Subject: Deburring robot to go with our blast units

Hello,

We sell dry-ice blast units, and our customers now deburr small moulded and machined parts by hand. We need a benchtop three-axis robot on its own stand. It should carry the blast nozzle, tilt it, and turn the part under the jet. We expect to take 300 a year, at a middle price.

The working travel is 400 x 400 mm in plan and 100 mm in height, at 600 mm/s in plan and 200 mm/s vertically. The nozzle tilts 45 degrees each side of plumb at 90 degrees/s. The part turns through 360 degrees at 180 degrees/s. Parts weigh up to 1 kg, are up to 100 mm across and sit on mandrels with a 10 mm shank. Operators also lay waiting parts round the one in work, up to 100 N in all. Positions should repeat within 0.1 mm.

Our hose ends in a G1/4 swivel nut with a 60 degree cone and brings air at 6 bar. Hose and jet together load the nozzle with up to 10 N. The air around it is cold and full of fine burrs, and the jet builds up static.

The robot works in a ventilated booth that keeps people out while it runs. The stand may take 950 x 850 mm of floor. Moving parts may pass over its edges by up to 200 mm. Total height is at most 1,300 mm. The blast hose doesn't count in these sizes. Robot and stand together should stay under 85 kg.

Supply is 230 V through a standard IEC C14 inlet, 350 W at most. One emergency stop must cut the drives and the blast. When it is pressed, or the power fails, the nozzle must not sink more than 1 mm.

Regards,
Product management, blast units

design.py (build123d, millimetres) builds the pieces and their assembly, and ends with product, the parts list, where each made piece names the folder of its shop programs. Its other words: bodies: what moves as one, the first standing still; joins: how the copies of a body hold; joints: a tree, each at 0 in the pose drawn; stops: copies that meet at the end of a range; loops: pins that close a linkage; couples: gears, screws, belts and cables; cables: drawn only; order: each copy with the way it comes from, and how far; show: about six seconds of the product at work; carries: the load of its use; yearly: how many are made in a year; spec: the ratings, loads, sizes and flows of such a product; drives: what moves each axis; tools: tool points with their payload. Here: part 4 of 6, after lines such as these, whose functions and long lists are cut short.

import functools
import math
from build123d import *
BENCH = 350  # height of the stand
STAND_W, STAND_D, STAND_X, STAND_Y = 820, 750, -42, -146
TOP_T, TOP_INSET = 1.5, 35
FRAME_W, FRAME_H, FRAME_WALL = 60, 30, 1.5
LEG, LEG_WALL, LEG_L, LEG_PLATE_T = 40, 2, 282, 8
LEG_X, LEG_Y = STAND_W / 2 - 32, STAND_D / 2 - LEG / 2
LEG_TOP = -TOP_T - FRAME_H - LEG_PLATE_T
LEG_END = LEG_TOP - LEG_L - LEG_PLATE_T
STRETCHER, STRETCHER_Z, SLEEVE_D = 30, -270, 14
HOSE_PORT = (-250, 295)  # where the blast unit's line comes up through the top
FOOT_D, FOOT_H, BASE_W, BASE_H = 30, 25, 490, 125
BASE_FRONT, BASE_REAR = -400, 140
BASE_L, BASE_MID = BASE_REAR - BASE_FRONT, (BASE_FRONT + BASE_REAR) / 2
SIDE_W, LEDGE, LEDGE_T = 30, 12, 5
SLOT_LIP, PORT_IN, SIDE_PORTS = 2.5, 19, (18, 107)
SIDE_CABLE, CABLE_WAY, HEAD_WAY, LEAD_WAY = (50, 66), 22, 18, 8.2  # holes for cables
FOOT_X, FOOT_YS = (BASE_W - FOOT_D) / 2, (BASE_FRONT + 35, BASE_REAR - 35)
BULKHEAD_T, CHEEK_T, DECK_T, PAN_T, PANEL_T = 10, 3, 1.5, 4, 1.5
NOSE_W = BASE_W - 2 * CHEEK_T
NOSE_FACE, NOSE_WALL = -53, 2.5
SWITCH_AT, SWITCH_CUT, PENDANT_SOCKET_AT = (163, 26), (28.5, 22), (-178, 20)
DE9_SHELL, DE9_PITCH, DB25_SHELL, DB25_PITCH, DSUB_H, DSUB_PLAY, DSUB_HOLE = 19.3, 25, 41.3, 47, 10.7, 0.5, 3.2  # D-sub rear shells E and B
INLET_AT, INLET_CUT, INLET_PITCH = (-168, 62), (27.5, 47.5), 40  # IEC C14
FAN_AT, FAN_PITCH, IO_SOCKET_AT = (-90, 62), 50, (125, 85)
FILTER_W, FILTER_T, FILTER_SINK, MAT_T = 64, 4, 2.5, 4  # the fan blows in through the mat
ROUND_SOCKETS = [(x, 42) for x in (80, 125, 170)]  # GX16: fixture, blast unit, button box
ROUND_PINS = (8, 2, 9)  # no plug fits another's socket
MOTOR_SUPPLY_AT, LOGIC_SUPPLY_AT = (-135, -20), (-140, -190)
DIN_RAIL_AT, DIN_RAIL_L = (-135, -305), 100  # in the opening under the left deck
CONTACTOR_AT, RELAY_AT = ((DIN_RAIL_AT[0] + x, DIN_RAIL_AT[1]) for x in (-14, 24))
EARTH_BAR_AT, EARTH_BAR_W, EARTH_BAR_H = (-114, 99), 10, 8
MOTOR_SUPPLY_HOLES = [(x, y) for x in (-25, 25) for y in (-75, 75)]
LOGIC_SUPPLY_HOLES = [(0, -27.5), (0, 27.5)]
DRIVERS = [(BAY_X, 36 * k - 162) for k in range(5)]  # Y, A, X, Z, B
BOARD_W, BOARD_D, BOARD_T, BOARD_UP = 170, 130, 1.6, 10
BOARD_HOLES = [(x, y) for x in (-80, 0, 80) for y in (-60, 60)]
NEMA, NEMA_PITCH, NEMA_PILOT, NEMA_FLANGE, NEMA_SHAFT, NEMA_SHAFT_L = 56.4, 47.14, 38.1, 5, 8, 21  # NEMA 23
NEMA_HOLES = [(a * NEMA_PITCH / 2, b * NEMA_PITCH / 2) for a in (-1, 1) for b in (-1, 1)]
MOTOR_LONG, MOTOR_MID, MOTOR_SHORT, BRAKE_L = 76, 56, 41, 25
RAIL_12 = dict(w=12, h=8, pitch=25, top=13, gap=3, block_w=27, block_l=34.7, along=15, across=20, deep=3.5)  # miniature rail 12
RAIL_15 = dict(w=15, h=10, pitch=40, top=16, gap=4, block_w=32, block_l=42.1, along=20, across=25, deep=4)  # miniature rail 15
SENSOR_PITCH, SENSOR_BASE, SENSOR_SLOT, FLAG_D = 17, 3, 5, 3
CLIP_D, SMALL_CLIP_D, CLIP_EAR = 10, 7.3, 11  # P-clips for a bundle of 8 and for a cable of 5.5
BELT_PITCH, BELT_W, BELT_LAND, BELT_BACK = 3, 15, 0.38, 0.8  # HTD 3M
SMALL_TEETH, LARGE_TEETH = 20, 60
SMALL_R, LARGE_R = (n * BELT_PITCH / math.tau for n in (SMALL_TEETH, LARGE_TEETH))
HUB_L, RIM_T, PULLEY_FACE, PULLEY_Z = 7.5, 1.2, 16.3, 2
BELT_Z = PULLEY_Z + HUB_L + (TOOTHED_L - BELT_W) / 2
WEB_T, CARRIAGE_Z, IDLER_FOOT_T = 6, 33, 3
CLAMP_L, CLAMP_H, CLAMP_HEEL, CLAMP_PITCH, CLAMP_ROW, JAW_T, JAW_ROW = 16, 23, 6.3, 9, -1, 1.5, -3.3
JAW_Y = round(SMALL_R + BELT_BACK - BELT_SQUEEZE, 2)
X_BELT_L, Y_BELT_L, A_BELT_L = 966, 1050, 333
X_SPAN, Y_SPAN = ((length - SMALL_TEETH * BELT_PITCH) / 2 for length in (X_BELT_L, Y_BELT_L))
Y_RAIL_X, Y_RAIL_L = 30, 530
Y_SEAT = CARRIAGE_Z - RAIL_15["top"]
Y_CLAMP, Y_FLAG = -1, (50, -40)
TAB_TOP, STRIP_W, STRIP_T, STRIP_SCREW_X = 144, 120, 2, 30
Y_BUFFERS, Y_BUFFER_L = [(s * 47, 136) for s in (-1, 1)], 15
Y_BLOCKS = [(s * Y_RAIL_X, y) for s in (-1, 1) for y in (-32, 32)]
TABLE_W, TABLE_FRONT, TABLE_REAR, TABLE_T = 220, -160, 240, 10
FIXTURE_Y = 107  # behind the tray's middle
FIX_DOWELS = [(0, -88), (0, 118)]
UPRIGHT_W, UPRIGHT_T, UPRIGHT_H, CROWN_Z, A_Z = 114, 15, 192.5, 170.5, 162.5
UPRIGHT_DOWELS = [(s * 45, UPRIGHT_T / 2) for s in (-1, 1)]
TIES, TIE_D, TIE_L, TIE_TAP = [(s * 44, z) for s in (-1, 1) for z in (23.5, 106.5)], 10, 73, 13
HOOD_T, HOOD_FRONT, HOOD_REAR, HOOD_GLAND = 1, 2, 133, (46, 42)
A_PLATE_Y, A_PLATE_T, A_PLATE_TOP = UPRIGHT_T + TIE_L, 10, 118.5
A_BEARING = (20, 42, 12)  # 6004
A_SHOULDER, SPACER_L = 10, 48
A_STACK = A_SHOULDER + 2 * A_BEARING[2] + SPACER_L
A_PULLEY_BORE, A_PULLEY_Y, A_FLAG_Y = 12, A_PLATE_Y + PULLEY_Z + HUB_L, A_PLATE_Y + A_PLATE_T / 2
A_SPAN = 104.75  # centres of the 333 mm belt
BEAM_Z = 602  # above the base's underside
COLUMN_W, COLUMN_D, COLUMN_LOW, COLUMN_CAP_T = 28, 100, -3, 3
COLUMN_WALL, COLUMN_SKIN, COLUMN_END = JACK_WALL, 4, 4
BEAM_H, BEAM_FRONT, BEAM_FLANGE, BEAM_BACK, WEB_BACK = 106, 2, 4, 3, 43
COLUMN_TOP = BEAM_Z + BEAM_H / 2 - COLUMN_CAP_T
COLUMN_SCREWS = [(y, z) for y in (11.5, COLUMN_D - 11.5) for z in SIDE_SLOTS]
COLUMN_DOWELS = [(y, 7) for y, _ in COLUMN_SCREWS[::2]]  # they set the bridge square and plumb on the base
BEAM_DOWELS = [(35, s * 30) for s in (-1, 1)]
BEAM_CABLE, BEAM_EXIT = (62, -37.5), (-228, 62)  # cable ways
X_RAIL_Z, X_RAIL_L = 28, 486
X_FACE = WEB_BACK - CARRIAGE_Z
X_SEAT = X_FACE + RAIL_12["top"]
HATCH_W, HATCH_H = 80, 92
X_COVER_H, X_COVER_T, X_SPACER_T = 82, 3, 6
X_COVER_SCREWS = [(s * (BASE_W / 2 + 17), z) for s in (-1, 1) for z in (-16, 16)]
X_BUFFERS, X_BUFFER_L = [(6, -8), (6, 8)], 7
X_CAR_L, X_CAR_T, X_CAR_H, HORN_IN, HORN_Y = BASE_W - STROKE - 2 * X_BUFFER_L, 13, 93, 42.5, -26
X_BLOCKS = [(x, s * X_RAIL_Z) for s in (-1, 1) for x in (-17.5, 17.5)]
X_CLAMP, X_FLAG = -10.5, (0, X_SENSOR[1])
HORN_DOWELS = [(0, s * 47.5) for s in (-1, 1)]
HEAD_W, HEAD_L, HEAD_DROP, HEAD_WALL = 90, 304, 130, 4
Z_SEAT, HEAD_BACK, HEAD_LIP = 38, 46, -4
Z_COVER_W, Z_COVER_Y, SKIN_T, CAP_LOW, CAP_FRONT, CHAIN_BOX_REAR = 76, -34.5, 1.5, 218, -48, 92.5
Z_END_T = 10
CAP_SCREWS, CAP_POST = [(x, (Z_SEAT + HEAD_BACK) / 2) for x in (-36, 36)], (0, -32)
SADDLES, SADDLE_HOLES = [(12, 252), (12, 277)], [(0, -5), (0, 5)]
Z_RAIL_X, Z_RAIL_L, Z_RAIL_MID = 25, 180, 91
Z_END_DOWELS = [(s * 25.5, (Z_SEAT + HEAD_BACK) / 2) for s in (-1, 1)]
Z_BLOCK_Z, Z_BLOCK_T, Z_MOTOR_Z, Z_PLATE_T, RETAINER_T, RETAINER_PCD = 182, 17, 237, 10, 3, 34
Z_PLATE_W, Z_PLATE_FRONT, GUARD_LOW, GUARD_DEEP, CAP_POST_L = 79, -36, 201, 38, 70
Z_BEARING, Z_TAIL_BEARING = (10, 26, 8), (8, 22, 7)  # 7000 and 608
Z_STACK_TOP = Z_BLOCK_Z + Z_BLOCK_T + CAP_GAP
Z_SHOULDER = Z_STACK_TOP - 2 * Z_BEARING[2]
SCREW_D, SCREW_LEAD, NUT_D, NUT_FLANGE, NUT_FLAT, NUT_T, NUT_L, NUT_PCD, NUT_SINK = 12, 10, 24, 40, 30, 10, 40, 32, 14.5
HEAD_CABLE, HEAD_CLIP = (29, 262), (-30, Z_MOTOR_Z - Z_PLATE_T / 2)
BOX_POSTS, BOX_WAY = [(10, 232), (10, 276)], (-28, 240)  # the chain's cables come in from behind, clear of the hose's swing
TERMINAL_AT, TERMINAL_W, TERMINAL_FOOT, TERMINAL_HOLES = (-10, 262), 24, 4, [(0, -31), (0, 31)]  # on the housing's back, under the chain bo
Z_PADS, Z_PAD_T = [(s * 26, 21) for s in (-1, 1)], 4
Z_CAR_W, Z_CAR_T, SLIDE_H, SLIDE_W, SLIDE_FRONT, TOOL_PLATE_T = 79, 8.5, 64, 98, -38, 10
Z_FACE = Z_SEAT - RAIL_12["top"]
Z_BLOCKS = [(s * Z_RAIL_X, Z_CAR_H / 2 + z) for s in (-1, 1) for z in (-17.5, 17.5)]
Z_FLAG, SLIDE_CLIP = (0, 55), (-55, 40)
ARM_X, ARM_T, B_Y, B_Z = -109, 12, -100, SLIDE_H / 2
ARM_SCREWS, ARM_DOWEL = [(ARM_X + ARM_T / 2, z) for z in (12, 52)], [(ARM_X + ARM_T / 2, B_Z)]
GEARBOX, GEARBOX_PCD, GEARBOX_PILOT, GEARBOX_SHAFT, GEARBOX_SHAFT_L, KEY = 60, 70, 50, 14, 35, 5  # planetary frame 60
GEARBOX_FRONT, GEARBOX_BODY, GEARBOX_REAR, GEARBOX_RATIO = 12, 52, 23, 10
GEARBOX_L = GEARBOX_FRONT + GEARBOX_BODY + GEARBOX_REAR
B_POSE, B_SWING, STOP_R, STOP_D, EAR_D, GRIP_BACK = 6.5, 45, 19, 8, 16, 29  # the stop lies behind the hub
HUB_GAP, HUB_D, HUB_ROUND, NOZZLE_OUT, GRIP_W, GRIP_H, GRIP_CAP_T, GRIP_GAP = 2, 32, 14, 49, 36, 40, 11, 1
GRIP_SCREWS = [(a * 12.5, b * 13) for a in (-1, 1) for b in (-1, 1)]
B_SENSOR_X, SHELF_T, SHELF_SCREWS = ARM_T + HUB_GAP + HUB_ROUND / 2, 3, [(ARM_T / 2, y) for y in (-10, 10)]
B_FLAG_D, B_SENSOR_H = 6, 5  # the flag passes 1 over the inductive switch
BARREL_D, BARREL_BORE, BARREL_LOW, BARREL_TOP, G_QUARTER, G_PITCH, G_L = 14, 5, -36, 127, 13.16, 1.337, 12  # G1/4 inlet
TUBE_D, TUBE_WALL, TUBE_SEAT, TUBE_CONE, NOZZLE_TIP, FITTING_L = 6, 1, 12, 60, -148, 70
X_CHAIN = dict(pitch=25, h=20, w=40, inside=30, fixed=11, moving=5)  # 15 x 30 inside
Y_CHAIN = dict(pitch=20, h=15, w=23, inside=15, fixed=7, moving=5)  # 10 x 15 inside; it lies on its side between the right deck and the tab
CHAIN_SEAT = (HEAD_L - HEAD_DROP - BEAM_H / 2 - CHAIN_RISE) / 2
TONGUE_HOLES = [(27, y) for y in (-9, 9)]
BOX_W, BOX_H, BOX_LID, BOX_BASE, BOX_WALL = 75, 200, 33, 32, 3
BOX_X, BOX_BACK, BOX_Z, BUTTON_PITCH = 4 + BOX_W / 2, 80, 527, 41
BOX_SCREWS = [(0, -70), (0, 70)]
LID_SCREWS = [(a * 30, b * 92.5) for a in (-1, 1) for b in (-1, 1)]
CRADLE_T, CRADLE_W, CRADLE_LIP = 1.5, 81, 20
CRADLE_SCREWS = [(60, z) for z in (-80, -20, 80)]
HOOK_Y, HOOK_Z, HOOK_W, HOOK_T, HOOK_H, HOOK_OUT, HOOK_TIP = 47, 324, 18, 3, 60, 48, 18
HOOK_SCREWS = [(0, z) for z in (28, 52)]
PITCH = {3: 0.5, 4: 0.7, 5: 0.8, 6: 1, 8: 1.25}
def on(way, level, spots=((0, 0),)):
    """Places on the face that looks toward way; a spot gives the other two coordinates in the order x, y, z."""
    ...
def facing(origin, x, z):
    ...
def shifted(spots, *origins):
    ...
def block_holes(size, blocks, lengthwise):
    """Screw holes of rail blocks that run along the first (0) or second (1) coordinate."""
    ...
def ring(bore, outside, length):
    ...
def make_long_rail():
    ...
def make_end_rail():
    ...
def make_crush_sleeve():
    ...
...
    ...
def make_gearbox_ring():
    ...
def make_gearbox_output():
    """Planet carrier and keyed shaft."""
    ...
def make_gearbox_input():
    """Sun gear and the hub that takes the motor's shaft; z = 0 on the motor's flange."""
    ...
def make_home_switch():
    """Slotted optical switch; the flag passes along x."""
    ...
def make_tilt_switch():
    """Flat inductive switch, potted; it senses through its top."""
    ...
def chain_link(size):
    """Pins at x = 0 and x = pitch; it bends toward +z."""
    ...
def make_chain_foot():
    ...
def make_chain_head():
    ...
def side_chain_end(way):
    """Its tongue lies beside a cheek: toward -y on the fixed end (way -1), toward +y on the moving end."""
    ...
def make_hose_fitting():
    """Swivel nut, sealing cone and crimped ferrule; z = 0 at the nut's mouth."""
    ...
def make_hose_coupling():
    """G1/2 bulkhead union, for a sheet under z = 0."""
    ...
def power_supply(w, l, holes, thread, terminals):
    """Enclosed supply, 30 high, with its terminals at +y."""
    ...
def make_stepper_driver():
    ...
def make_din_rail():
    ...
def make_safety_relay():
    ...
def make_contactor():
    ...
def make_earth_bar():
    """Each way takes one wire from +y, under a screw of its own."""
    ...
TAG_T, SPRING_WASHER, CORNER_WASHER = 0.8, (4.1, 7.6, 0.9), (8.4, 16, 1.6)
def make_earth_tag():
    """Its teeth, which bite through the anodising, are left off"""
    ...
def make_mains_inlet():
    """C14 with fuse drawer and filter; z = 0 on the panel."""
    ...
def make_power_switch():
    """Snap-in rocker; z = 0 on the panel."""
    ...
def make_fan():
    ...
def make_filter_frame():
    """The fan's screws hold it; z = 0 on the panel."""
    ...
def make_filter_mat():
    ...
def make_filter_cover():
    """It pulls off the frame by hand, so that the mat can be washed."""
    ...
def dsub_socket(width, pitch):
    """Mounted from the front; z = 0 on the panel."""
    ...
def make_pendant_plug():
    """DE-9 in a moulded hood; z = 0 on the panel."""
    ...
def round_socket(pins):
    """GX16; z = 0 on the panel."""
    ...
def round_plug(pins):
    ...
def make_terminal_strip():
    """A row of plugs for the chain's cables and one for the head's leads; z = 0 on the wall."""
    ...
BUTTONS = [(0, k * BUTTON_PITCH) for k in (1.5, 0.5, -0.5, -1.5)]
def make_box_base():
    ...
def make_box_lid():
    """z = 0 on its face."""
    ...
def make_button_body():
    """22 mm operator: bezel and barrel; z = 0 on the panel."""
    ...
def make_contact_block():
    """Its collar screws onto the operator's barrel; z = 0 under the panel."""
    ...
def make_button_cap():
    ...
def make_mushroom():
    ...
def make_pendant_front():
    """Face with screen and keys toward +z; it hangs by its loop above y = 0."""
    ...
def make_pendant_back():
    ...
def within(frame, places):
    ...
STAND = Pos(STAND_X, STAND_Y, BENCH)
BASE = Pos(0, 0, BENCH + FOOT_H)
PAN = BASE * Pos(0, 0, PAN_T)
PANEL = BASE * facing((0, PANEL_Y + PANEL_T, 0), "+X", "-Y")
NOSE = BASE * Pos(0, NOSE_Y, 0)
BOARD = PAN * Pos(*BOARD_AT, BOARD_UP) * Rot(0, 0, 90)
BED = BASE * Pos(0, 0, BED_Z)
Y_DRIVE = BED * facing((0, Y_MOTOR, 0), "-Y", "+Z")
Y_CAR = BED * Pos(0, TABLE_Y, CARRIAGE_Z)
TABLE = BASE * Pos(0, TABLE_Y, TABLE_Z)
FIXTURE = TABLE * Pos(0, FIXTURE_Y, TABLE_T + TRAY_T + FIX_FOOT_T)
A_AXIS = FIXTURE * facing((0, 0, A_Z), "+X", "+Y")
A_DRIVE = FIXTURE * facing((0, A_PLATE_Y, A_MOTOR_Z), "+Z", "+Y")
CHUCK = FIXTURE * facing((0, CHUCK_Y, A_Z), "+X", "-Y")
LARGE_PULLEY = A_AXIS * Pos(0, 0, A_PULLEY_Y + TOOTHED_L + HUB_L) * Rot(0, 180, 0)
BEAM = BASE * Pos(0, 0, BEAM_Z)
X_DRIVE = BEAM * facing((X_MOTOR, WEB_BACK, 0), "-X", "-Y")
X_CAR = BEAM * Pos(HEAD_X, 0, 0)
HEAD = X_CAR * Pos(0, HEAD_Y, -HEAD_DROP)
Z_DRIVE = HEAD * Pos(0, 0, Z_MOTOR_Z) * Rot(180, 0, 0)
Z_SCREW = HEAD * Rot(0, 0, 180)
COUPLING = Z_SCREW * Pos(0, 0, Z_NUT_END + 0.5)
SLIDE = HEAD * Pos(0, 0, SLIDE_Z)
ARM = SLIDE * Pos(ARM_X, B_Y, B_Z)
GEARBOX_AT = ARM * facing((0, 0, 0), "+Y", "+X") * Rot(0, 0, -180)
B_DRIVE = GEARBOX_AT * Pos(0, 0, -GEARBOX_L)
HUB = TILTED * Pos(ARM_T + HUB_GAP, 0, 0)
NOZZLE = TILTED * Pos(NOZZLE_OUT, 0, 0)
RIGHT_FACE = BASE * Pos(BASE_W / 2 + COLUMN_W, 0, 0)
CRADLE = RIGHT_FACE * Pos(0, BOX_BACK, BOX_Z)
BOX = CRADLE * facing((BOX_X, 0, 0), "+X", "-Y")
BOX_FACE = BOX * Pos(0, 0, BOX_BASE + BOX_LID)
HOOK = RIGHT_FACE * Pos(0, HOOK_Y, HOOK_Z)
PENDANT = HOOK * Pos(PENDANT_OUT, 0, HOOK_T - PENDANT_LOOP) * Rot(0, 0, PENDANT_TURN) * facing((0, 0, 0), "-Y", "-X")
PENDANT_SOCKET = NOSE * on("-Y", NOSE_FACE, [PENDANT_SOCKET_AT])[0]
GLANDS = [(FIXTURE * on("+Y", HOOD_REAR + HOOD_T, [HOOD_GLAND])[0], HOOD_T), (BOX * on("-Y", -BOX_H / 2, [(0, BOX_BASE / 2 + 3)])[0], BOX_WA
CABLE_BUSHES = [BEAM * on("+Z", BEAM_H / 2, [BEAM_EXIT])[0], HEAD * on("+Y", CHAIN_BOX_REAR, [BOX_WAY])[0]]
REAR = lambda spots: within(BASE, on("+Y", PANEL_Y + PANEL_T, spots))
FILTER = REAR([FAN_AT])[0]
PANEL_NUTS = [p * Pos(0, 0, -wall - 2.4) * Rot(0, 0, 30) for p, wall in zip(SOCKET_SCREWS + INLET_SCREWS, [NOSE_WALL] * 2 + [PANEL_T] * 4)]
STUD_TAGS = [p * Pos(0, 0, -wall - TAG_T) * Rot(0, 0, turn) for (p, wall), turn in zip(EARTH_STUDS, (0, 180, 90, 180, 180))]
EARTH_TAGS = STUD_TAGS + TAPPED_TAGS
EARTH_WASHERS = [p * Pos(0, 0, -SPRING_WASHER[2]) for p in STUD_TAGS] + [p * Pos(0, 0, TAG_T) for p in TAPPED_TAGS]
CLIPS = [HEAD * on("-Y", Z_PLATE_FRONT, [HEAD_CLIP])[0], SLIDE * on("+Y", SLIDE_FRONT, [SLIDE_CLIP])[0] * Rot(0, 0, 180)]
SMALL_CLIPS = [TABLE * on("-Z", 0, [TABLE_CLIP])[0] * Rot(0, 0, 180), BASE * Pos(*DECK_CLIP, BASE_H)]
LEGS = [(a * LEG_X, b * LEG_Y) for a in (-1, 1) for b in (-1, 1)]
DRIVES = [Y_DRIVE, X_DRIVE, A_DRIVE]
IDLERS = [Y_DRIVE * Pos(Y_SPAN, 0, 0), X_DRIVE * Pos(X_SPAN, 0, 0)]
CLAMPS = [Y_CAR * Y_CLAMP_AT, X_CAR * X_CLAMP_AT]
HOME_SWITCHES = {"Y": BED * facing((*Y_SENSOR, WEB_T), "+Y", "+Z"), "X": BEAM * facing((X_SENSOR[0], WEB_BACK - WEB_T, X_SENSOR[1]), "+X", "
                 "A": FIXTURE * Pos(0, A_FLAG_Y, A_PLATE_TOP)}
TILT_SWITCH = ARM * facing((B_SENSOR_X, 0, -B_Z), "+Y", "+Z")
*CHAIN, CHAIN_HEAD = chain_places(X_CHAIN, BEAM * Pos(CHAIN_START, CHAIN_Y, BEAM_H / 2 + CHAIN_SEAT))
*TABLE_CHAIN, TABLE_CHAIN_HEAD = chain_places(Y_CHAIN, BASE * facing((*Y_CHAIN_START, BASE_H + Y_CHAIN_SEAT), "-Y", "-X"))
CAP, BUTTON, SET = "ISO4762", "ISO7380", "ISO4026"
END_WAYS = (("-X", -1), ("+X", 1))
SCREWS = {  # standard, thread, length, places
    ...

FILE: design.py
    "Arm screw": (CAP, 5, 20, within(SLIDE, on("+Y", SLIDE_FRONT, ARM_SCREWS))),
    "Gearbox screw": (CAP, 5, 16, within(ARM, on("+X", ARM_T - 5.2, GEARBOX_HOLES))),
    "Gearbox set screw, thread lock": (SET, 4, 6, within(B_DRIVE, on("+Y", NEMA_SHAFT / 2 + 5.5, [(0, 11)]))),
    "Shelf screw": (BUTTON, 3, 8, within(ARM, on("-Z", -B_Z - SHELF_T, SHELF_SCREWS))),
    "Hub set screw, thread lock": (SET, 5, 6, within(HUB, on("-Y", -GEARBOX_SHAFT / 2 - 2 - 6, [(HUB_ROUND / 2, 0)]))),
    "Nozzle clamp screw": (CAP, 4, 16, within(NOZZLE, on("+X", GRIP_GAP + GRIP_CAP_T - 4.2, GRIP_SCREWS))),
    "Cradle screw": (BUTTON, 4, 6, within(RIGHT_FACE, on("+X", CRADLE_T, shifted(CRADLE_SCREWS, (0, BOX_Z))))),
    "Box screw": (BUTTON, 4, 10, within(BOX, on("-Z", -CRADLE_T, BOX_SCREWS))),
    "Lid screw": (CAP, 3, 35, within(BOX_FACE, on("+Z", -4, LID_SCREWS))),
    "Hook screw": (BUTTON, 3, 6, within(HOOK, on("+X", HOOK_T, HOOK_SCREWS))),
}
PINS = {  # diameter, length, places
    "Carriage flag": (FLAG_D, 28, [Y_CAR * on("-Z", 7, [Y_FLAG])[0], X_CAR * on("+Y", X_FACE - 7, [X_FLAG])[0]]),
    "Z flag": (FLAG_D, 14, within(SLIDE, on("+Y", Z_FACE - 7, [Z_FLAG]))),
    "A flag": (FLAG_D, 45, within(A_AXIS, on("+Y", -7, [(0, A_FLAG_Y)]))),
    "B flag": (B_FLAG_D, 16, within(HUB * B_FLAG, on("-Z", -10, [(HUB_ROUND / 2, 0)]))),
    "Tilt stop pin": (STOP_D, 20, within(HUB, on("-X", 12, [(STOP_R, 0)]))),
    "Arm dowel": (4, 16, within(SLIDE, on("+Y", SLIDE_FRONT - TOOL_PLATE_T - 8, ARM_DOWEL))),
    "Housing dowel": (4, 12, within(X_CAR, on("-Y", HORN_Y + 7, HORN_DOWELS))),
    "Beam dowel": (6, 14, [p for way, s in END_WAYS for p in within(BEAM, on(way, s * (BASE_W / 2 - 9), BEAM_DOWELS))]),
    "Column dowel": (6, 14, [p for way, s in END_WAYS for p in within(BASE, on(way, s * (BASE_W / 2 - 9), COLUMN_DOWELS))]),
    "End plate dowel": (4, 12, within(HEAD, on("-Z", 7, Z_END_DOWELS))),
    "Foot dowel": (5, 20, within(TABLE, on("+Z", 0.5, shifted(FIX_DOWELS, (0, FIXTURE_Y))))),
    "Upright dowel": (5, 20, within(FIXTURE, on("-Z", 10, UPRIGHT_DOWELS))),
}


def fixings(name):
    if name in PINS:
        return [place * pin(*PINS[name][:2]) for place in PINS[name][2]]
    return [place * screw(*SCREWS[name][:3]) for place in SCREWS[name][3]]


def copies(piece, places):
    return [place * piece for place in places]


A_BEARINGS = [A_AXIS * Pos(0, 0, z) for z in (A_SHOULDER, A_STACK - A_BEARING[2])]
Z_BEARINGS = [HEAD * Pos(0, 0, Z_SHOULDER + k * Z_BEARING[2]) for k in (0, 1)]
Z_TAIL = HEAD * Pos(0, 0, -Z_TAIL_BEARING[2])

if __name__ == "__main__":
    assembly = Compound(children=[
        *copies(make_long_rail(), [STAND * Rot(0, 0, a) * Pos(0, (STAND_D - FRAME_W) / 2, -TOP_T - FRAME_H / 2) for a in (0, 180)]),  # Stand long rail
        *copies(make_end_rail(), [STAND * Rot(0, 0, a) * Pos(0, (STAND_W - FRAME_W) / 2, -TOP_T - FRAME_H / 2) for a in (90, 270)]),  # Stand end rail
        *copies(make_bearer(), [Pos(s * FOOT_X, STAND_Y, BENCH - TOP_T - FRAME_H / 2) * Rot(0, 0, 90) for s in (-1, 1)]),  # Stand bearer
        *copies(make_crush_sleeve(), within(STAND, on("+Z", -TOP_T - FRAME_H, LEGS))),  # Crush sleeve
        *copies(make_leg(), [STAND * Pos(*p, LEG_TOP - LEG_L / 2) * Rot(0, 90, 0) for p in LEGS]),  # Stand leg
        *copies(make_leg_plate(), within(STAND, on("+Z", LEG_END, LEGS) + on("+Z", LEG_TOP, LEGS))),  # Leg plate
        *copies(make_long_stretcher(), [STAND * Pos(0, s * LEG_Y, STRETCHER_Z) for s in (-1, 1)]),  # Long stretcher
        *copies(make_end_stretcher(), [STAND * Pos(s * LEG_X, 0, STRETCHER_Z) * Rot(0, 0, 90) for s in (-1, 1)]),  # End stretcher
        *copies(make_levelling_foot(), within(STAND, on("+Z", LEG_END, LEGS))),  # Levelling foot
        *copies(ring(*CORNER_WASHER), within(STAND, on("+Z", -TOP_T, LEGS))),  # Corner washer
        STAND * Pos(0, 0, -TOP_T) * make_stand_top(),  # Stand top-1
        STAND * Pos(*HOSE_PORT) * make_hose_coupling(),  # Hose coupling-1
        STAND * Pos(*HOSE_PORT, -TOP_T - 6) * hex_nut(21, 27, 6),  # Hose coupling nut-1

        BASE * Pos(BASE_W / 2, BASE_MID, 0) * make_right_side(),  # Right side profile-1
        BASE * Pos(-BASE_W / 2, BASE_MID, 0) * Rot(0, 0, 180) * make_left_side(),  # Left side profile-1
        *copies(make_bulkhead(), [BASE * Pos(0, BASE_FRONT, 0), BASE * Pos(0, BASE_REAR, 0) * Rot(0, 0, 180)]),  # Bulkhead
        NOSE * make_nose(),  # Nose-1

        *copies(make_nose_cap(), [NOSE * facing((x, 0, 0), "+Y", "+X") for x in (-BASE_W / 2, NOSE_W / 2)]),  # Nose cap
        BASE * Pos(0, 0, BASE_H - DECK_T) * make_left_deck(),  # Left deck-1
        BASE * Pos(0, 0, BASE_H - DECK_T) * make_right_deck(),  # Right deck-1
        *copies(hex_nut(3, 5.5, 2.4), within(BASE, on("-Z", BASE_H - DECK_T, DECK_BOLTS))),  # Deck nut
        BASE * make_floor_pan(),  # Floor pan-1
        PANEL * make_rear_panel(),  # Rear panel-1
        *copies(stud_foot(FOOT_D, FOOT_H, 6, 9), within(BASE, on("+Z", 0, [(s * FOOT_X, y) for s in (-1, 1) for y in FOOT_YS]))),  # Rubber foot
        *copies(make_slot_nut(), [p for way, s in END_WAYS for p in within(BASE, on(way, s * (BASE_W / 2 - SLOT_LIP), COLUMN_SCREWS))]),  # Slot nut
        PAN * Pos(*MOTOR_SUPPLY_AT) * power_supply(115, 215, MOTOR_SUPPLY_HOLES, 4, 9),  # Motor supply-1
        PAN * Pos(*LOGIC_SUPPLY_AT) * power_supply(82, 99, LOGIC_SUPPLY_HOLES, 3, 5),  # Logic supply-1
        *copies(make_stepper_driver(), [PAN * Pos(*p) * Rot(0, 0, -90) for p in DRIVERS]),  # Stepper driver
        PAN * Pos(*DIN_RAIL_AT) * make_din_rail(),  # DIN rail-1
        PAN * Pos(*RELAY_AT) * make_safety_relay(),  # Safety relay-1
        PAN * Pos(*CONTACTOR_AT) * make_contactor(),  # Contactor-1
        PAN * Pos(*EARTH_BAR_AT) * make_earth_bar(),  # Earth bar-1
        *copies(make_earth_tag(), EARTH_TAGS),  # Earth tag
        *copies(ring(*SPRING_WASHER), EARTH_WASHERS),  # Earth washer
        *copies(hex_nut(4, 7, 3.2), [p * Pos(0, 0, -SPRING_WASHER[2] - 3.2) for p in STUD_TAGS]),  # Earth nut
        *copies(hex_nut(3, 5.5, 2.4), PANEL_NUTS),  # Panel nut
        *copies(standoff(BOARD_UP, 5), within(BOARD, on("+Z", -BOARD_UP, BOARD_HOLES))),  # Board standoff
        BOARD * make_controller_board(),  # Controller board-1
        REAR([INLET_AT])[0] * make_mains_inlet(),  # Mains inlet-1
        PANEL * Pos(*FAN_AT, PANEL_T) * make_fan(),  # Fan-1
        FILTER * make_filter_frame(),  # Filter frame-1
        FILTER * Pos(0, 0, FILTER_T) * make_filter_mat(),  # Filter mat-1
        FILTER * make_filter_cover(),  # Filter cover-1
        REAR([IO_SOCKET_AT])[0] * Rot(0, 0, 180) * dsub_socket(DB25_SHELL, DB25_PITCH),  # IO socket-1
        REAR(ROUND_SOCKETS)[0] * round_socket(ROUND_PINS[0]),  # Fixture socket-1
        REAR(ROUND_SOCKETS)[1] * round_socket(ROUND_PINS[1]),  # Blast socket-1
        REAR(ROUND_SOCKETS)[2] * round_socket(ROUND_PINS[2]),  # Button socket-1
        *copies(hex_nut(16, 19, 3), [p * Pos(0, 0, -PANEL_T - 3) for p in REAR(ROUND_SOCKETS)]),  # Round socket nut
        REAR(ROUND_SOCKETS)[0] * round_plug(ROUND_PINS[0]),  # Fixture plug-1
        REAR(ROUND_SOCKETS)[2] * round_plug(ROUND_PINS[2]),  # Button plug-1
        NOSE * on("-Y", NOSE_FACE, [SWITCH_AT])[0] * make_power_switch(),  # Power switch-1
        PENDANT_SOCKET * dsub_socket(DE9_SHELL, DE9_PITCH),  # Pendant socket-1
        PENDANT_SOCKET * make_pendant_plug(),  # Pendant plug-1

        BED * make_y_bed(),  # Y bed-1
        *copies(profile_rail(RAIL_15, Y_RAIL_L), [BED * facing((s * Y_RAIL_X, BASE_MID, Y_SEAT), "+Y", "+Z") for s in (-1, 1)]),  # Y rail
        *copies(rail_block(RAIL_15), [Y_CAR * facing((*p, -RAIL_15["top"]), "+Y", "+Z") for p in Y_BLOCKS]),  # Y rail block
        Y_DRIVE * motor_caps(MOTOR_LONG),  # Y motor case-1
        Y_DRIVE * motor_stator(MOTOR_LONG),  # Y motor stator-1
        Y_DRIVE * motor_rotor(MOTOR_LONG),  # Y motor rotor-1
        *copies(pulley(SMALL_TEETH, NEMA_SHAFT, 16, 4), [drive * Pos(0, 0, PULLEY_Z) for drive in DRIVES]),  # Motor pulley
        *copies(make_idler(), [p * Pos(0, 0, PULLEY_Z + HUB_L) for p in IDLERS]),  # Idler
        *copies(make_idler_hub(), [p * Pos(0, 0, PULLEY_Z + HUB_L) for p in IDLERS]),  # Idler bearings
        *copies(make_idler_foot(), [p * Pos(0, 0, WEB_T) for p in IDLERS]),  # Idler foot
        *copies(make_tension_block(), IDLERS),  # Tension block
        Y_DRIVE * Pos(0, 0, BELT_Z) * belt(Y_BELT_L, Y_SPAN, SMALL_R),  # Y belt-1
        *copies(make_belt_clamp(), CLAMPS),  # Belt clamp
        *copies(make_belt_jaw(), [p * facing((0, JAW_Y + JAW_T, 0), "+X", "-Y") for p in CLAMPS]),  # Belt jaw
        *copies(make_home_switch(), HOME_SWITCHES.values()),  # Home switch
        *copies(make_y_buffer(), within(BASE, on("+Y", BASE_FRONT, Y_BUFFERS) + on("-Y", BASE_REAR, Y_BUFFERS))),  # Y buffer
        Y_CAR * make_y_carriage(),  # Y carriage-1
        BASE * Pos(0, 0, TAB_TOP) * make_y_strip(),  # Y cover strip-1
        TABLE * make_table(),  # Table-1
        TABLE * Pos(0, 0, TABLE_T) * make_tray(),  # Tray-1
        TABLE_CHAIN[0] * side_chain_end(-1),  # Y chain foot-1
        *copies(chain_link(Y_CHAIN), TABLE_CHAIN),  # Y chain link
        TABLE_CHAIN_HEAD * side_chain_end(1),  # Y chain head-1
        *copies(cable_clip(SMALL_CLIP_D), SMALL_CLIPS),  # Small cable clip

        FIXTURE * make_fixture_foot(),  # Fixture foot-1
        FIXTURE * make_upright(),  # Upright-1
        *copies(make_tie_bar(), within(FIXTURE, on("+Y", UPRIGHT_T, TIES))),  # Tie bar
        FIXTURE * Pos(0, A_PLATE_Y, 0) * make_a_motor_plate(),  # A motor plate-1
        A_AXIS * make_cartridge(),  # Cartridge-1
        A_AXIS * make_lip_seal(),  # Lip seal-1
        *copies(bearing_ring(A_BEARING, False), A_BEARINGS),  # Spindle bearing inner
        *copies(bearing_ring(A_BEARING, True), A_BEARINGS),  # Spindle bearing outer
        A_BEARINGS[0] * Pos(0, 0, A_BEARING[2]) * make_inner_spacer(),  # Inner spacer-1
        A_BEARINGS[0] * Pos(0, 0, A_BEARING[2]) * make_outer_spacer(),  # Outer spacer-1
        A_AXIS * Pos(0, 0, A_STACK) * make_bearing_cap(),  # Bearing cap-1
        A_AXIS * make_spindle(),  # Spindle-1
        A_AXIS * Pos(0, 0, A_STACK) * lock_nut(A_BEARING[0], 32),  # Spindle lock nut, thread lock-1
        LARGE_PULLEY * pulley(LARGE_TEETH, A_PULLEY_BORE, 30, 5, 180 / LARGE_TEETH),  # Spindle pulley-1
        A_DRIVE * Pos(0, 0, BELT_Z) * belt(A_BELT_L, A_SPAN, LARGE_R),  # A belt-1
        *copies(motor_caps(MOTOR_MID), DRIVES[1:]),  # Motor case
        *copies(motor_stator(MOTOR_MID), DRIVES[1:]),  # Motor stator
        *copies(motor_rotor(MOTOR_MID), DRIVES[1:]),  # Motor rotor
        *copies(hex_nut(4, 7, 3.2), within(A_DRIVE, on("+Z", A_PLATE_T, NEMA_HOLES))),  # A motor nut
        CHUCK * make_workpiece_clamp(),  # Workpiece clamp-1
        FIXTURE * make_hood(),  # Hood-1
        FIXTURE * facing((0, HOOD_FRONT, UPRIGHT_H), "+X", "-Y") * make_hood_front(),  # Hood front-1
        FIXTURE * facing((0, HOOD_REAR + HOOD_T, 0), "+X", "-Y") * make_hood_back(),  # Hood back-1
        GLANDS[0][0] * make_gland(),  # Cable gland-1
        GLANDS[1][0] * make_gland(),  # Box gland-1
        *copies(hex_nut(12, 17, 4), [place * Pos(0, 0, -wall - 4) for place, wall in GLANDS]),  # Gland nut

        BASE * Pos(BASE_W / 2, 0, 0) * make_right_column(),  # Right column-1
        BASE * Pos(-BASE_W / 2, 0, 0) * make_left_column(),  # Left column-1
        *copies(make_column_cap(), [BASE * Pos(0, COLUMN_D / 2, COLUMN_TOP) * Rot(0, 0, a) * Pos(BASE_W / 2, -COLUMN_D / 2, 0) for a in (180, 0)]),  # Column cap
        BEAM * make_beam(),  # Beam-1
        BEAM * facing((BASE_W / 2 - HATCH_W / 2, COLUMN_D + SKIN_T, 0), "+X", "-Y") * make_beam_hatch(),  # Beam hatch-1
        *copies(make_cover_spacer(), within(BEAM, on("-Y", 0, [(x, 0) for x, _ in X_COVER_SCREWS[::2]]))),  # Cover spacer
        BEAM * on("-Y", -X_SPACER_T)[0] * make_x_cover(),  # X cover-1
        *copies(profile_rail(RAIL_12, X_RAIL_L), within(BEAM, on("-Y", X_SEAT, [(0, s * X_RAIL_Z) for s in (-1, 1)]))),  # X rail
        *copies(rail_block(RAIL_12), within(X_CAR, on("-Y", X_SEAT, X_BLOCKS))),  # X rail block
        X_DRIVE * Pos(0, 0, BELT_Z) * belt(X_BELT_L, X_SPAN, SMALL_R),  # X belt-1
        *copies(stud_foot(10, X_BUFFER_L, 4, 5), [p for way, s in END_WAYS for p in within(BEAM, on(way, s * BASE_W / 2, X_BUFFERS))]),  # X buffer
        X_CAR * make_x_carriage(),  # X carriage-1
        BASE * on("-X", BASE_W / 2 - SIDE_W, [SIDE_CABLE])[0] * bush(CABLE_WAY, SIDE_W, 1),  # Side bush-1
        *copies(bush(CABLE_WAY, 4, 1), CABLE_BUSHES),  # Cable bush
        *copies(bush(CABLE_WAY, COLUMN_WALL, 0), within(BASE, on("-X", BASE_W / 2, [SIDE_CABLE] + shifted([BEAM_CABLE], (0, BEAM_Z))))),  # Column bush
        *copies(bush(LEAD_WAY, 11, 1), [BED * on("+Z", WEB_T, [Y_LEAD_HOLE])[0], BEAM * on("-Y", WEB_BACK - WEB_T, [X_LEAD_HOLE])[0]]),  # Lead bush
        HEAD * on("+Y", HEAD_BACK, [HEAD_CABLE])[0] * bush(HEAD_WAY, HEAD_BACK - Z_SEAT, 1),  # Housing bush-1
        CHAIN[0] * make_chain_foot(),  # Chain foot-1
        *copies(chain_link(X_CHAIN), CHAIN),  # Chain link
        CHAIN_HEAD * make_chain_head(),  # Chain head-1

        HEAD * make_z_housing(),  # Z housing-1
        HEAD * make_z_end_plate(),  # Z end plate-1
        HEAD * Pos(0, 0, -Z_END_T - SKIN_T) * make_tail_cover(),  # Tail cover-1
        HEAD * Pos(0, 0, Z_BLOCK_Z) * make_z_bearing_block(),  # Z bearing block-1
        HEAD * Pos(0, 0, Z_STACK_TOP) * make_z_retainer(),  # Z bearing retainer-1
        HEAD * Pos(0, 0, Z_MOTOR_Z) * make_z_motor_plate(),  # Z motor plate-1
        HEAD * on("-Y", Z_COVER_Y)[0] * make_z_cover(),  # Z cover-1
        HEAD * Pos(0, 0, HEAD_L) * make_motor_cap(),  # Motor cap-1
        HEAD * Pos(0, CHAIN_BOX_REAR, CAP_LOW) * make_chain_box(),  # Chain box-1
        *copies(standoff(CHAIN_BOX_REAR - SKIN_T - HEAD_BACK, 6), within(HEAD, on("+Y", HEAD_BACK, BOX_POSTS))),  # Chain box post
        HEAD * Pos(*CAP_POST, Z_MOTOR_Z - POST_SINK) * standoff(CAP_POST_L, 6),  # Cap post-1
        *copies(cable_clip(CLIP_D), CLIPS),  # Cable clip
        *copies(make_cable_saddle(), [HEAD * Pos(HEAD_W / 2 - HEAD_WALL, *p) for p in SADDLES]),  # Cable saddle
        HEAD * on("+Y", HEAD_BACK, [TERMINAL_AT])[0] * make_terminal_strip(),  # Terminal strip-1
        *copies(profile_rail(RAIL_12, Z_RAIL_L), [HEAD * facing((s * Z_RAIL_X, Z_SEAT, Z_RAIL_MID), "+Z", "-Y") for s in (-1, 1)]),  # Z rail
        *copies(rail_block(RAIL_12), [SLIDE * facing((x, Z_SEAT, z), "+Z", "-Y") for x, z in Z_BLOCKS]),  # Z rail block
        *copies(make_z_pad(), within(HEAD, on("+Z", 0, Z_PADS) + on("-Z", Z_BLOCK_Z, Z_PADS))),  # Z buffer
        Z_SCREW * make_ball_screw(),  # Ball screw-1
        SLIDE * Pos(0, 0, NUT_SINK) * make_ball_nut(),  # Ball nut-1
        *copies(bearing_ring(Z_BEARING, False), Z_BEARINGS),  # Thrust bearing inner
        *copies(bearing_ring(Z_BEARING, True), Z_BEARINGS),  # Thrust bearing outer
        Z_TAIL * bearing_ring(Z_TAIL_BEARING, False),  # Tail bearing inner-1
        Z_TAIL * bearing_ring(Z_TAIL_BEARING, True),  # Tail bearing outer-1
        HEAD * Pos(0, 0, Z_STACK_TOP) * lock_nut(Z_BEARING[0], 18),  # Screw lock nut, thread lock-1
        COUPLING * make_coupling(),  # Coupling-1
        Z_DRIVE * motor_caps(MOTOR_SHORT),  # Z motor case-1
        Z_DRIVE * motor_stator(MOTOR_SHORT),  # Z motor stator-1
        Z_DRIVE * motor_rotor(MOTOR_SHORT, 12),  # Z motor rotor-1
        Z_DRIVE * Pos(0, 0, -MOTOR_SHORT) * make_motor_brake(),  # Z brake-1

        SLIDE * Pos(0, Z_FACE, 0) * make_z_carriage(),  # Z carriage-1
        SLIDE * make_nut_bridge(),  # Nut bridge-1
        SLIDE * Pos(0, SLIDE_FRONT, 0) * make_tool_plate(),  # Tool plate-1
        ARM * make_tilt_arm(),  # Tilt arm-1
        ARM * Pos(0, 0, -B_Z - SHELF_T) * make_sensor_shelf(),  # Switch shelf-1
        TILT_SWITCH * make_tilt_switch(),  # Tilt switch-1
        GEARBOX_AT * make_gearbox_case(),  # Gearbox case-1
        GEARBOX_AT * Pos(0, 0, -GEARBOX_FRONT - GEARBOX_BODY) * make_gearbox_ring(),  # Gearbox ring-1
        GEARBOX_AT * Rot(0, 0, B_POSE) * make_gearbox_output(),  # Gearbox output-1
        B_DRIVE * make_gearbox_input(),  # Gearbox input-1
        B_DRIVE * motor_caps(MOTOR_LONG),  # Tilt motor case-1
        B_DRIVE * Rot(0, 0, 90) * motor_stator(MOTOR_LONG),  # Tilt motor stator-1
        B_DRIVE * motor_rotor(MOTOR_LONG, 12),  # Tilt motor rotor-1
        B_DRIVE * Pos(0, 0, -MOTOR_LONG) * make_motor_brake(),  # Tilt brake-1
        HUB * facing((9, 3 - GEARBOX_SHAFT / 2, 0), "+X", "-Y") * make_key(),  # Key-1
        HUB * make_nozzle_hub(),  # Nozzle hub-1
        NOZZLE * make_nozzle_cap(),  # Nozzle clamp cap-1
        NOZZLE * make_nozzle_barrel(),  # Nozzle barrel-1
        NOZZLE * Pos(0, 0, NOZZLE_TIP) * make_nozzle_tube(),  # Nozzle tube-1
        NOZZLE * Pos(0, 0, BARREL_TOP - G_L) * make_hose_fitting(),  # Hose fitting-1

        CRADLE * make_box_cradle(),  # Box cradle-1
        BOX * make_box_base(),  # Button box base-1
        BOX_FACE * Rot(0, 180, 0) * make_box_lid(),  # Button box lid-1
        BOX_FACE * Pos(*BUTTONS[0]) * make_button_body(),  # Emergency stop body-1
        BOX_FACE * Pos(*BUTTONS[0]) * make_mushroom(),  # Emergency stop head-1
        *copies(make_button_body(), within(BOX_FACE, on("+Z", 0, BUTTONS[1:]))),  # Push button body
        *copies(make_contact_block(), within(BOX_FACE, on("+Z", -BOX_WALL, BUTTONS))),  # Contact block
        BOX_FACE * Pos(*BUTTONS[1]) * make_button_cap(),  # Reset button-1
        BOX_FACE * Pos(*BUTTONS[2]) * make_button_cap(),  # Start button-1
        BOX_FACE * Pos(*BUTTONS[3]) * make_button_cap(),  # Pause button-1
        HOOK * make_pendant_hook(),  # Pendant hook-1
        PENDANT * make_pendant_front(),  # Pendant front-1
        PENDANT * make_pendant_back(),  # Pendant back-1

        *fixings("Corner bolt"),  # Corner bolt
        *fixings("Top screw"),  # Top screw
        *fixings("Frame screw"),  # Frame screw
        *fixings("Bed screw"),  # Bed screw
        *fixings("Buffer screw"),  # Buffer screw
        *fixings("Nose screw"),  # Nose screw
        *fixings("Deck screw"),  # Deck screw
        *fixings("Pan screw"),  # Pan screw
        *fixings("Panel screw"),  # Panel screw
        *fixings("Fan screw"),  # Fan screw
        *fixings("Inlet screw"),  # Inlet screw
        *fixings("Socket screw"),  # Socket screw
        *fixings("Motor supply screw"),  # Motor supply screw
        *fixings("Logic supply screw"),  # Logic supply screw
        *fixings("Driver screw"),  # Driver screw
        *fixings("DIN rail screw"),  # DIN rail screw
        *fixings("Earth screw"),  # Earth screw
        *fixings("Earth bar screw"),  # Earth bar screw
        *fixings("Board screw"),  # Board screw
        *fixings("Y rail screw"),  # Y rail screw
        *fixings("Y block screw"),  # Y block screw
        *fixings("Strip screw"),  # Strip screw
        *fixings("Table screw"),  # Table screw
        *fixings("Motor screw"),  # Motor screw
        *fixings("Pulley set screw, thread lock"),  # Pulley set screw, thread lock
        *fixings("Idler screw"),  # Idler screw
        *fixings("Jack screw"),  # Jack screw
        *fixings("Clamp screw"),  # Clamp screw
        *fixings("Jaw screw"),  # Jaw screw
        *fixings("Switch screw"),  # Switch screw
        *fixings("Foot screw"),  # Foot screw
        *fixings("Upright screw"),  # Upright screw
        *fixings("Tie screw"),  # Tie screw
        *fixings("Cartridge screw"),  # Cartridge screw
        *fixings("Bearing cap screw"),  # Bearing cap screw
        *fixings("A motor screw"),  # A motor screw
        *fixings("Spindle set screw, thread lock"),  # Spindle set screw, thread lock
        *fixings("Workpiece clamp screw"),  # Workpiece clamp screw
        *fixings("Mandrel set screw"),  # Mandrel set screw
        *fixings("Hood screw"),  # Hood screw
        *fixings("Column screw"),  # Column screw
        *fixings("Column cap screw"),  # Column cap screw
        *fixings("Beam screw"),  # Beam screw
        *fixings("Hatch screw"),  # Hatch screw
        *fixings("X cover screw"),  # X cover screw
        *fixings("X rail screw"),  # X rail screw
        *fixings("X block screw"),  # X block screw
        *fixings("Housing screw"),  # Housing screw
        *fixings("Z rail screw"),  # Z rail screw
        *fixings("Z block screw"),  # Z block screw
        *fixings("Bridge screw"),  # Bridge screw
        *fixings("Ball nut screw"),  # Ball nut screw
        *fixings("Z mount screw"),  # Z mount screw
        *fixings("Retainer screw"),  # Retainer screw
        *fixings("Coupling set screw, thread lock"),  # Coupling set screw, thread lock
        *fixings("End plate screw"),  # End plate screw
        *fixings("Tail cover screw"),  # Tail cover screw
        *fixings("Z cover screw"),  # Z cover screw
        *fixings("Motor cap screw"),  # Motor cap screw
        *fixings("Chain head screw"),  # Chain head screw
        *fixings("Clip screw"),  # Clip screw
        *fixings("Chain box screw"),  # Chain box screw
        *fixings("Terminal strip screw"),  # Terminal strip screw
        *fixings("Saddle screw"),  # Saddle screw
        *fixings("Chain foot screw"),  # Chain foot screw
        *fixings("Y chain screw"),  # Y chain screw
        *fixings("Tool plate screw"),  # Tool plate screw
        *fixings("Arm screw"),  # Arm screw
        *fixings("Gearbox screw"),  # Gearbox screw
        *fixings("Gearbox set screw, thread lock"),  # Gearbox set screw, thread lock
        *fixings("Shelf screw"),  # Shelf screw
        *fixings("Hub set screw, thread lock"),  # Hub set screw, thread lock
        *fixings("Nozzle clamp screw"),  # Nozzle clamp screw
        *fixings("Cradle screw"),  # Cradle screw
        *fixings("Box screw"),  # Box screw
        *fixings("Lid screw"),  # Lid screw
        *fixings("Hook screw"),  # Hook screw
        *fixings("Carriage flag"),  # Carriage flag
        *fixings("Z flag"),  # Z flag
        *fixings("A flag"),  # A flag
        *fixings("B flag"),  # B flag
        *fixings("Tilt stop pin"),  # Tilt stop pin
        *fixings("Arm dowel"),  # Arm dowel
        *fixings("Housing dowel"),  # Housing dowel
        *fixings("Beam dowel"),  # Beam dowel
        *fixings("Column dowel"),  # Column dowel
        *fixings("End plate dowel"),  # End plate dowel
        *fixings("Foot dowel"),  # Foot dowel
        *fixings("Upright dowel"),  # Upright dowel
    ])


# ================================================================ Product: pieces

PLATE, PROFILE, AL_SHEET = "aluminium 6061-T6", "aluminium 6063-T6", "aluminium 5052-H32"
STAINLESS, FREE_STAINLESS, STEEL, GALVANISED = "stainless steel 304", "stainless steel 303", "mild steel S235", "galvanised steel DX51D"
ANODISED = "anodised aluminium"
MADE = {
    (STAINLESS, "stainless steel"): ["Stand long rail", "Stand end rail", "Stand bearer", "Crush sleeve", "Stand top", "Belt jaw", "Y cover strip", "Tray", "Hood", "Hood front", "Hood back", "Nozzle tube",
                                     "Box cradle", "Pendant hook", "Switch shelf", "Bearing cap", "Z bearing retainer"],
    (FREE_STAINLESS, "stainless steel"): ["Spindle", "Workpiece clamp", "Nozzle barrel", "Tie bar", "Idler foot", "Tension block"],
    (STEEL, "black paint"): ["Stand leg", "Leg plate", "Long stretcher", "End stretcher"],
    (STEEL, "steel"): ["Inner spacer", "Outer spacer"],
    (GALVANISED, "zinc steel"): ["Rear panel"],
    (AL_SHEET, "aluminium"): ["Floor pan"],
    (PROFILE, ANODISED): ["Right side profile", "Left side profile", "Nose", "Y bed", "Right column", "Left column", "Beam", "Z housing"],
    (AL_SHEET, ANODISED): ["Nose cap", "Left deck", "Right deck", "Column cap", "Beam hatch", "Cover spacer", "X cover", "Z cover", "Tail cover", "Motor cap", "Chain box"],
    (PLATE, ANODISED): ["Bulkhead", "Belt clamp", "Y carriage", "Table", "Fixture foot", "Upright", "A motor plate", "Cartridge", "X carriage", "Z end plate", "Z bearing block",
                        "Z motor plate", "Z carriage", "Nut bridge", "Tool plate", "Tilt arm", "Nozzle hub", "Nozzle clamp cap"],
    ("FR4", "green"): ["Controller board"],
}


def xyz(place, x=0, y=0, z=0):
    return [round(v, 3) for v in (place * Pos(x, y, z)).position]


def heading(place, z=1):
    return [round(v, 5) for v in (place * Pos(0, 0, z)).position - place.position]

def tapped(places, d, depth, pitch=None, male=False):
    """Threads that run from each place into its face."""
    return [{"male": male, "d": d, "pitch": pitch or PITCH[d], "from": xyz(p), "to": xyz(p, z=-depth)} for p in places]


def stud(places, d, length, pitch=None):
    return tapped(places, d, length, pitch, True)


def bought(name, material, grams, finish=None, threads=None, **more):
    return {"bought": name, "material": material, "grams": grams, **({"finish": finish} if finish else {}), **({"threads": threads} if threads else {}), **more}


def stepper(prefix, name, grams):
    return {f"{prefix} {part}": bought(name, material, g, finish) for part, material, g, finish in zip(("case", "stator", "rotor"), ("aluminium", "steel", "steel"), grams, ("aluminium", "black paint", "steel"))}


def guide(axis, size, length, rail_grams, block_grams):
    name = f"miniature profile rail {size['w']} x {length} with two carriages"
    return {f"{axis} rail": bought(name, "steel", rail_grams, "steel"),
            f"{axis} rail block": bought(name, "steel", block_grams, "steel", tapped(on("+Z", size["top"], block_holes(size, [(0, 0)], 0)), 3, size["deep"]))}


def bearing(prefix, name, grams):
    return {f"{prefix} {part}": bought(name, "steel", g) for part, g in zip(("inner", "outer"), grams)}


BLACK, GREY, NICKEL, RUBBER = "black plastic", "light grey plastic", "nickel", "black rubber"
GEARBOX_NAME, BALL_SCREW_NAME, IDLER_NAME = "planetary gearbox 60, 10:1, for NEMA 23", "ball screw 12 x 10 with machined ends", "toothed idler HTD 3M 20 teeth with ball bearings"
CHAIN_NAME, BOX_NAME, PENDANT_NAME = "cable chain 15 x 30, pitch 25", "push button enclosure, four holes of 22", "teach pendant 24 V 2 W with RS-232"
Y_CHAIN_NAME, FILTER_NAME = "cable chain 10 x 15, pitch 20", "fan filter holder 60 with snap-on cover"
STOP_NAME, BUTTON_NAME = "emergency stop button 22 mm, two NC contacts", "push button 22 mm, one NO contact"
BOUGHT = {
    "Levelling foot": bought("levelling foot M8, 40 across, with lock nut", "steel", 55, "zinc steel", stud(on("+Z", 18), 8, 18)),
    "Corner washer": {"bought": "ISO7089 M8", "finish": "stainless steel"},
    "Hose coupling": bought("bulkhead hose union G1/2", "brass", 190, "brass", stud(on("+Z", 0), 21, 22, 1.814)),
    "Hose coupling nut": bought("bulkhead nut G1/2", "brass", 14, "brass", tapped(on("+Z", 6), 21, 6, 1.814)),
    "Rubber foot": bought("rubber foot 30 x 25 with M6 stud", "rubber", 27, RUBBER, stud(on("+Z", 9), 6, 9)),
    "Slot nut": bought("T-slot nut M6 for slot 8, with spring ball", "steel", 14, "zinc steel", tapped(on("+Z", 2), 6, 7.5)),
    "Motor supply": bought("enclosed power supply 230 V to 36 V 9.7 A 350 W", "aluminium", 760, "aluminium", tapped(on("-Z", 0, MOTOR_SUPPLY_HOLES), 4, 5)),
    "Logic supply": bought("enclosed power supply 230 V to 24 V 2.2 A 50 W", "aluminium", 230, "aluminium", tapped(on("-Z", 0, LOGIC_SUPPLY_HOLES), 3, 5)),
    "Stepper driver": bought("stepper driver 20 to 50 V 4.2 A, with ready output", "aluminium", 280, "black paint"),
    "DIN rail": bought("DIN rail 35 x 7.5, 100 long", "steel", 34, "zinc steel"),
    "Safety relay": bought("safety relay 24 V, two channels, monitored reset, three NO contacts of 6 A and one NC, for DIN rail", "PA6", 180, "yellow plastic"),
    "Contactor": bought("mini contactor 230 V 9 A, coil 24 V 2.4 W, with mirror contact, for DIN rail", "PA6", 220, GREY),
    "Earth bar": bought("earth terminal bar, 8 ways", "brass", 50, "brass"),
    "Earth tag": bought("toothed ring terminal M4 for earth wires", "brass", 0.7, "tin"),
    "Earth washer": bought("spring lock washer M4, DIN 127 B, 4.1 x 7.6 x 0.9", "steel", 0.2, "zinc steel"),
    "Earth nut": {"bought": "ISO4032 M4"},
    "Deck nut": {"bought": "ISO4032 M3"},
    "Panel nut": {"bought": "ISO4032 M3"},
    "Board standoff": bought("hexagon standoff M3 x 10, male and female", "brass", 2, "brass", tapped(on("+Z", BOARD_UP), 3, 7) + stud(on("+Z", 0), 3, 5)),
    "Chain box post": bought("hexagon standoff M3 x 45, male and female", "brass", 10, "brass", tapped(on("+Z", CHAIN_BOX_REAR - SKIN_T - HEAD_BACK), 3, 7) + stud(on("+Z", 0), 3, 6)),
    "Cap post": bought("hexagon standoff M3 x 70, male and female", "brass", 15, "brass", tapped(on("+Z", CAP_POST_L), 3, 7) + stud(on("+Z", 0), 3, 6)),
    "Mains inlet": bought("IEC C14 inlet with filter and 4 A fuse", "PA6", 60, BLACK),
    "Power switch": bought("two-pole rocker switch 250 V 16 A", "PA6", 14, BLACK),
    "Fan": bought("fan 60 x 25, 24 V 2 W", "PBT-GF30", 50, BLACK, tapped(on("-Z", 0, FAN_HOLES), 4, 25)),
    "Filter frame": bought(FILTER_NAME, "ABS", 6, BLACK),
    "Filter cover": bought(FILTER_NAME, "ABS", 6, BLACK),
    "Filter mat": bought("open-cell filter mat 64 x 64 x 4, washable", "foam", 0.5, "dark grey plastic"),
    "IO socket": bought("D-sub socket DB-25", "steel", 16, NICKEL),
    "Pendant socket": bought("D-sub socket DE-9", "steel", 7, NICKEL),
    "Pendant plug": bought("D-sub plug DE-9, moulded on its lead", "PVC", 22, "#e8962e plastic"),
    **{f"{name} socket": bought(f"GX16 panel socket, {pins} pins", "zinc", 14, NICKEL, stud(on("+Z", 9), 16, 23, 1)) for name, pins in zip(("Fixture", "Blast", "Button"), ROUND_PINS)},
    "Round socket nut": bought("GX16 panel nut M16 x 1", "brass", 3, NICKEL, tapped(on("+Z", 3), 16, 3, 1)),
    **{f"{name} plug": bought(f"GX16 cable plug, {pins} pins", "zinc", 24, NICKEL, tapped(on("+Z", 9), 16, 6, 1)) for name, pins in zip(("Fixture", "Button"), ROUND_PINS[::2])},
    **{name: bought(f"rubber sleeve bush {size}", "rubber", grams, RUBBER) for name, size, grams in (
        ("Side bush", "22 x 30", 3.2), ("Cable bush", "22 x 4", 0.6), ("Column bush", "22 x 5", 0.5), ("Housing bush", "18 x 8", 0.8), ("Lead bush", "8 x 11", 0.5))},
    "Cable clip": bought("nylon P-clip 8", "PA6", 0.6, "white plastic"),
    "Small cable clip": bought("nylon P-clip 5.5", "PA6", 0.5, BLACK),
    "Cable saddle": bought("nylon cable saddle with two M3 inserts", "PA6", 2, BLACK, tapped(on("+X", 0, SADDLE_HOLES), 3, 8)),
    **{name: bought("cable gland M12 x 1.5", "PA6", 4, finish, stud(on("+Z", 0), 12, 8, 1.5)) for name, finish in (("Cable gland", BLACK), ("Box gland", GREY))},
    "Gland nut": bought("gland lock nut M12 x 1.5", "PA6", 1, BLACK, tapped(on("+Z", 4), 12, 4, 1.5)),
    "Terminal strip": bought("plug-in terminal strip, 18 poles, 8 A", "PA6", 45, "green plastic"),
    "Home switch": bought("slotted optical switch 24 V", "PC", 2, BLACK),
    "Tilt switch": bought("flat inductive proximity switch 24 V, NPN, range 2.5, sealed to IP67", "PBT-GF30", 3, BLACK),
    **guide("Y", RAIL_15, Y_RAIL_L, 550, 60), **guide("X", RAIL_12, X_RAIL_L, 317, 35), **guide("Z", RAIL_12, Z_RAIL_L, 117, 35),
    **stepper("Y motor", "stepper motor NEMA 23 x 76, 1.9 N m, 2.8 A", (140, 680, 330)),
    **stepper("Tilt motor", "stepper motor NEMA 23 x 76, 1.9 N m, 2.8 A, with brake 24 V 0.5 N m", (140, 680, 330)),
    **stepper("Motor", "stepper motor NEMA 23 x 56, 1.2 N m, 2.8 A", (130, 380, 210)),
    **stepper("Z motor", "stepper motor NEMA 23 x 41, 0.6 N m, 2 A, with brake 24 V 0.5 N m", (125, 220, 135)),
    "Z brake": bought("stepper motor NEMA 23 x 41, 0.6 N m, 2 A, with brake 24 V 0.5 N m", "steel", 230, "blackened steel"),
    "Tilt brake": bought("stepper motor NEMA 23 x 76, 1.9 N m, 2.8 A, with brake 24 V 0.5 N m", "steel", 230, "blackened steel"),
    "Motor pulley": bought("timing pulley HTD 3M 20 teeth, bore 8", "aluminium", 14, "aluminium", tapped(on("+Y", 8, [(0, HUB_L / 2)]), 4, 4)),
    "Spindle pulley": bought("timing pulley HTD 3M 60 teeth, bore 12", "aluminium", 135, "aluminium", tapped(on("+Y", 15, [(0, HUB_L / 2)]), 5, 9)),
    "Idler": bought(IDLER_NAME, "aluminium", 9, "aluminium"),
    "Idler bearings": bought(IDLER_NAME, "steel", 8, "steel"),
    **{f"{axis} belt": bought(f"timing belt HTD {length}-3M-{BELT_W}", "rubber", round(length * 0.036), RUBBER, flexible=True) for axis, length in (("X", X_BELT_L), ("Y", Y_BELT_L), ("A", A_BELT_L))},
    "Y buffer": bought("rubber buffer 10 x 15, tapped M4", "rubber", 2, RUBBER, tapped(on("-Z", 0), 4, 8)),
    "X buffer": bought("rubber buffer 10 x 7 with M4 stud", "rubber", 1.5, RUBBER, stud(on("+Z", 5), 4, 5)),
    "Z buffer": bought("self-adhesive rubber pad 8 x 4", "rubber", 0.3, RUBBER),
    "Lip seal": bought("radial shaft seal 25 x 35 x 7", "rubber NBR", 4, RUBBER),
    **bearing("Spindle bearing", "BEARING 6004", (24, 45)), **bearing("Thrust bearing", "angular contact bearing 7000", (6, 13)), **bearing("Tail bearing", "BEARING 608", (4, 8)),
    "Spindle lock nut, thread lock": bought("bearing lock nut M20 x 1", "steel", 19, "blackened steel", tapped(on("+Z", 6), 20, 6, 1)),
    "Screw lock nut, thread lock": bought("bearing lock nut M10 x 1", "steel", 7, "blackened steel", tapped(on("+Z", 6), 10, 6, 1)),
    "A motor nut": {"bought": "ISO4032 M4"},
    "Ball screw": bought(BALL_SCREW_NAME, "steel", 180, "steel", stud(on("+Z", Z_NUT_END), 10, Z_THREAD_L, 1)),
    "Ball nut": bought(BALL_SCREW_NAME, "steel", 150, "steel"),
    "Coupling": bought("beam coupling 20 x 22, relieved, bores 8", "aluminium", 15, "aluminium", tapped(on("+Y", 10, COUPLING_SCREWS), 4, 6)),
    "Gearbox case": bought(GEARBOX_NAME, "aluminium", 290, "aluminium", tapped(on("+Z", 0, GEARBOX_HOLES), 5, 10) + tapped(on("-Z", -GEARBOX_L, NEMA_HOLES), 4, 10)),
    "Gearbox ring": bought(GEARBOX_NAME, "steel", 420, "blackened steel"),
    "Gearbox output": bought(GEARBOX_NAME, "steel", 330, "steel"),
    "Gearbox input": bought(GEARBOX_NAME, "steel", 80, "steel", tapped(on("+Y", 10.9, [(0, 11)]), 4, 6.9)),
    "Key": bought("parallel key DIN 6885 A 5 x 5 x 16", "steel", 3, "steel"),
    "Hose fitting": bought("crimped hose end with G1/4 swivel nut and 60 degree cone", "brass", 150, "brass", tapped(on("-Z", 0), G_QUARTER, G_L, G_PITCH)),
    "Chain link": bought(CHAIN_NAME, "PA6", 8, BLACK),
    "Chain foot": bought(CHAIN_NAME, "PA6", 7, BLACK),
    "Chain head": bought(CHAIN_NAME, "PA6", 8, BLACK, tapped(on("-Z", -CHAIN_SEAT, TONGUE_HOLES), 3, 7)),
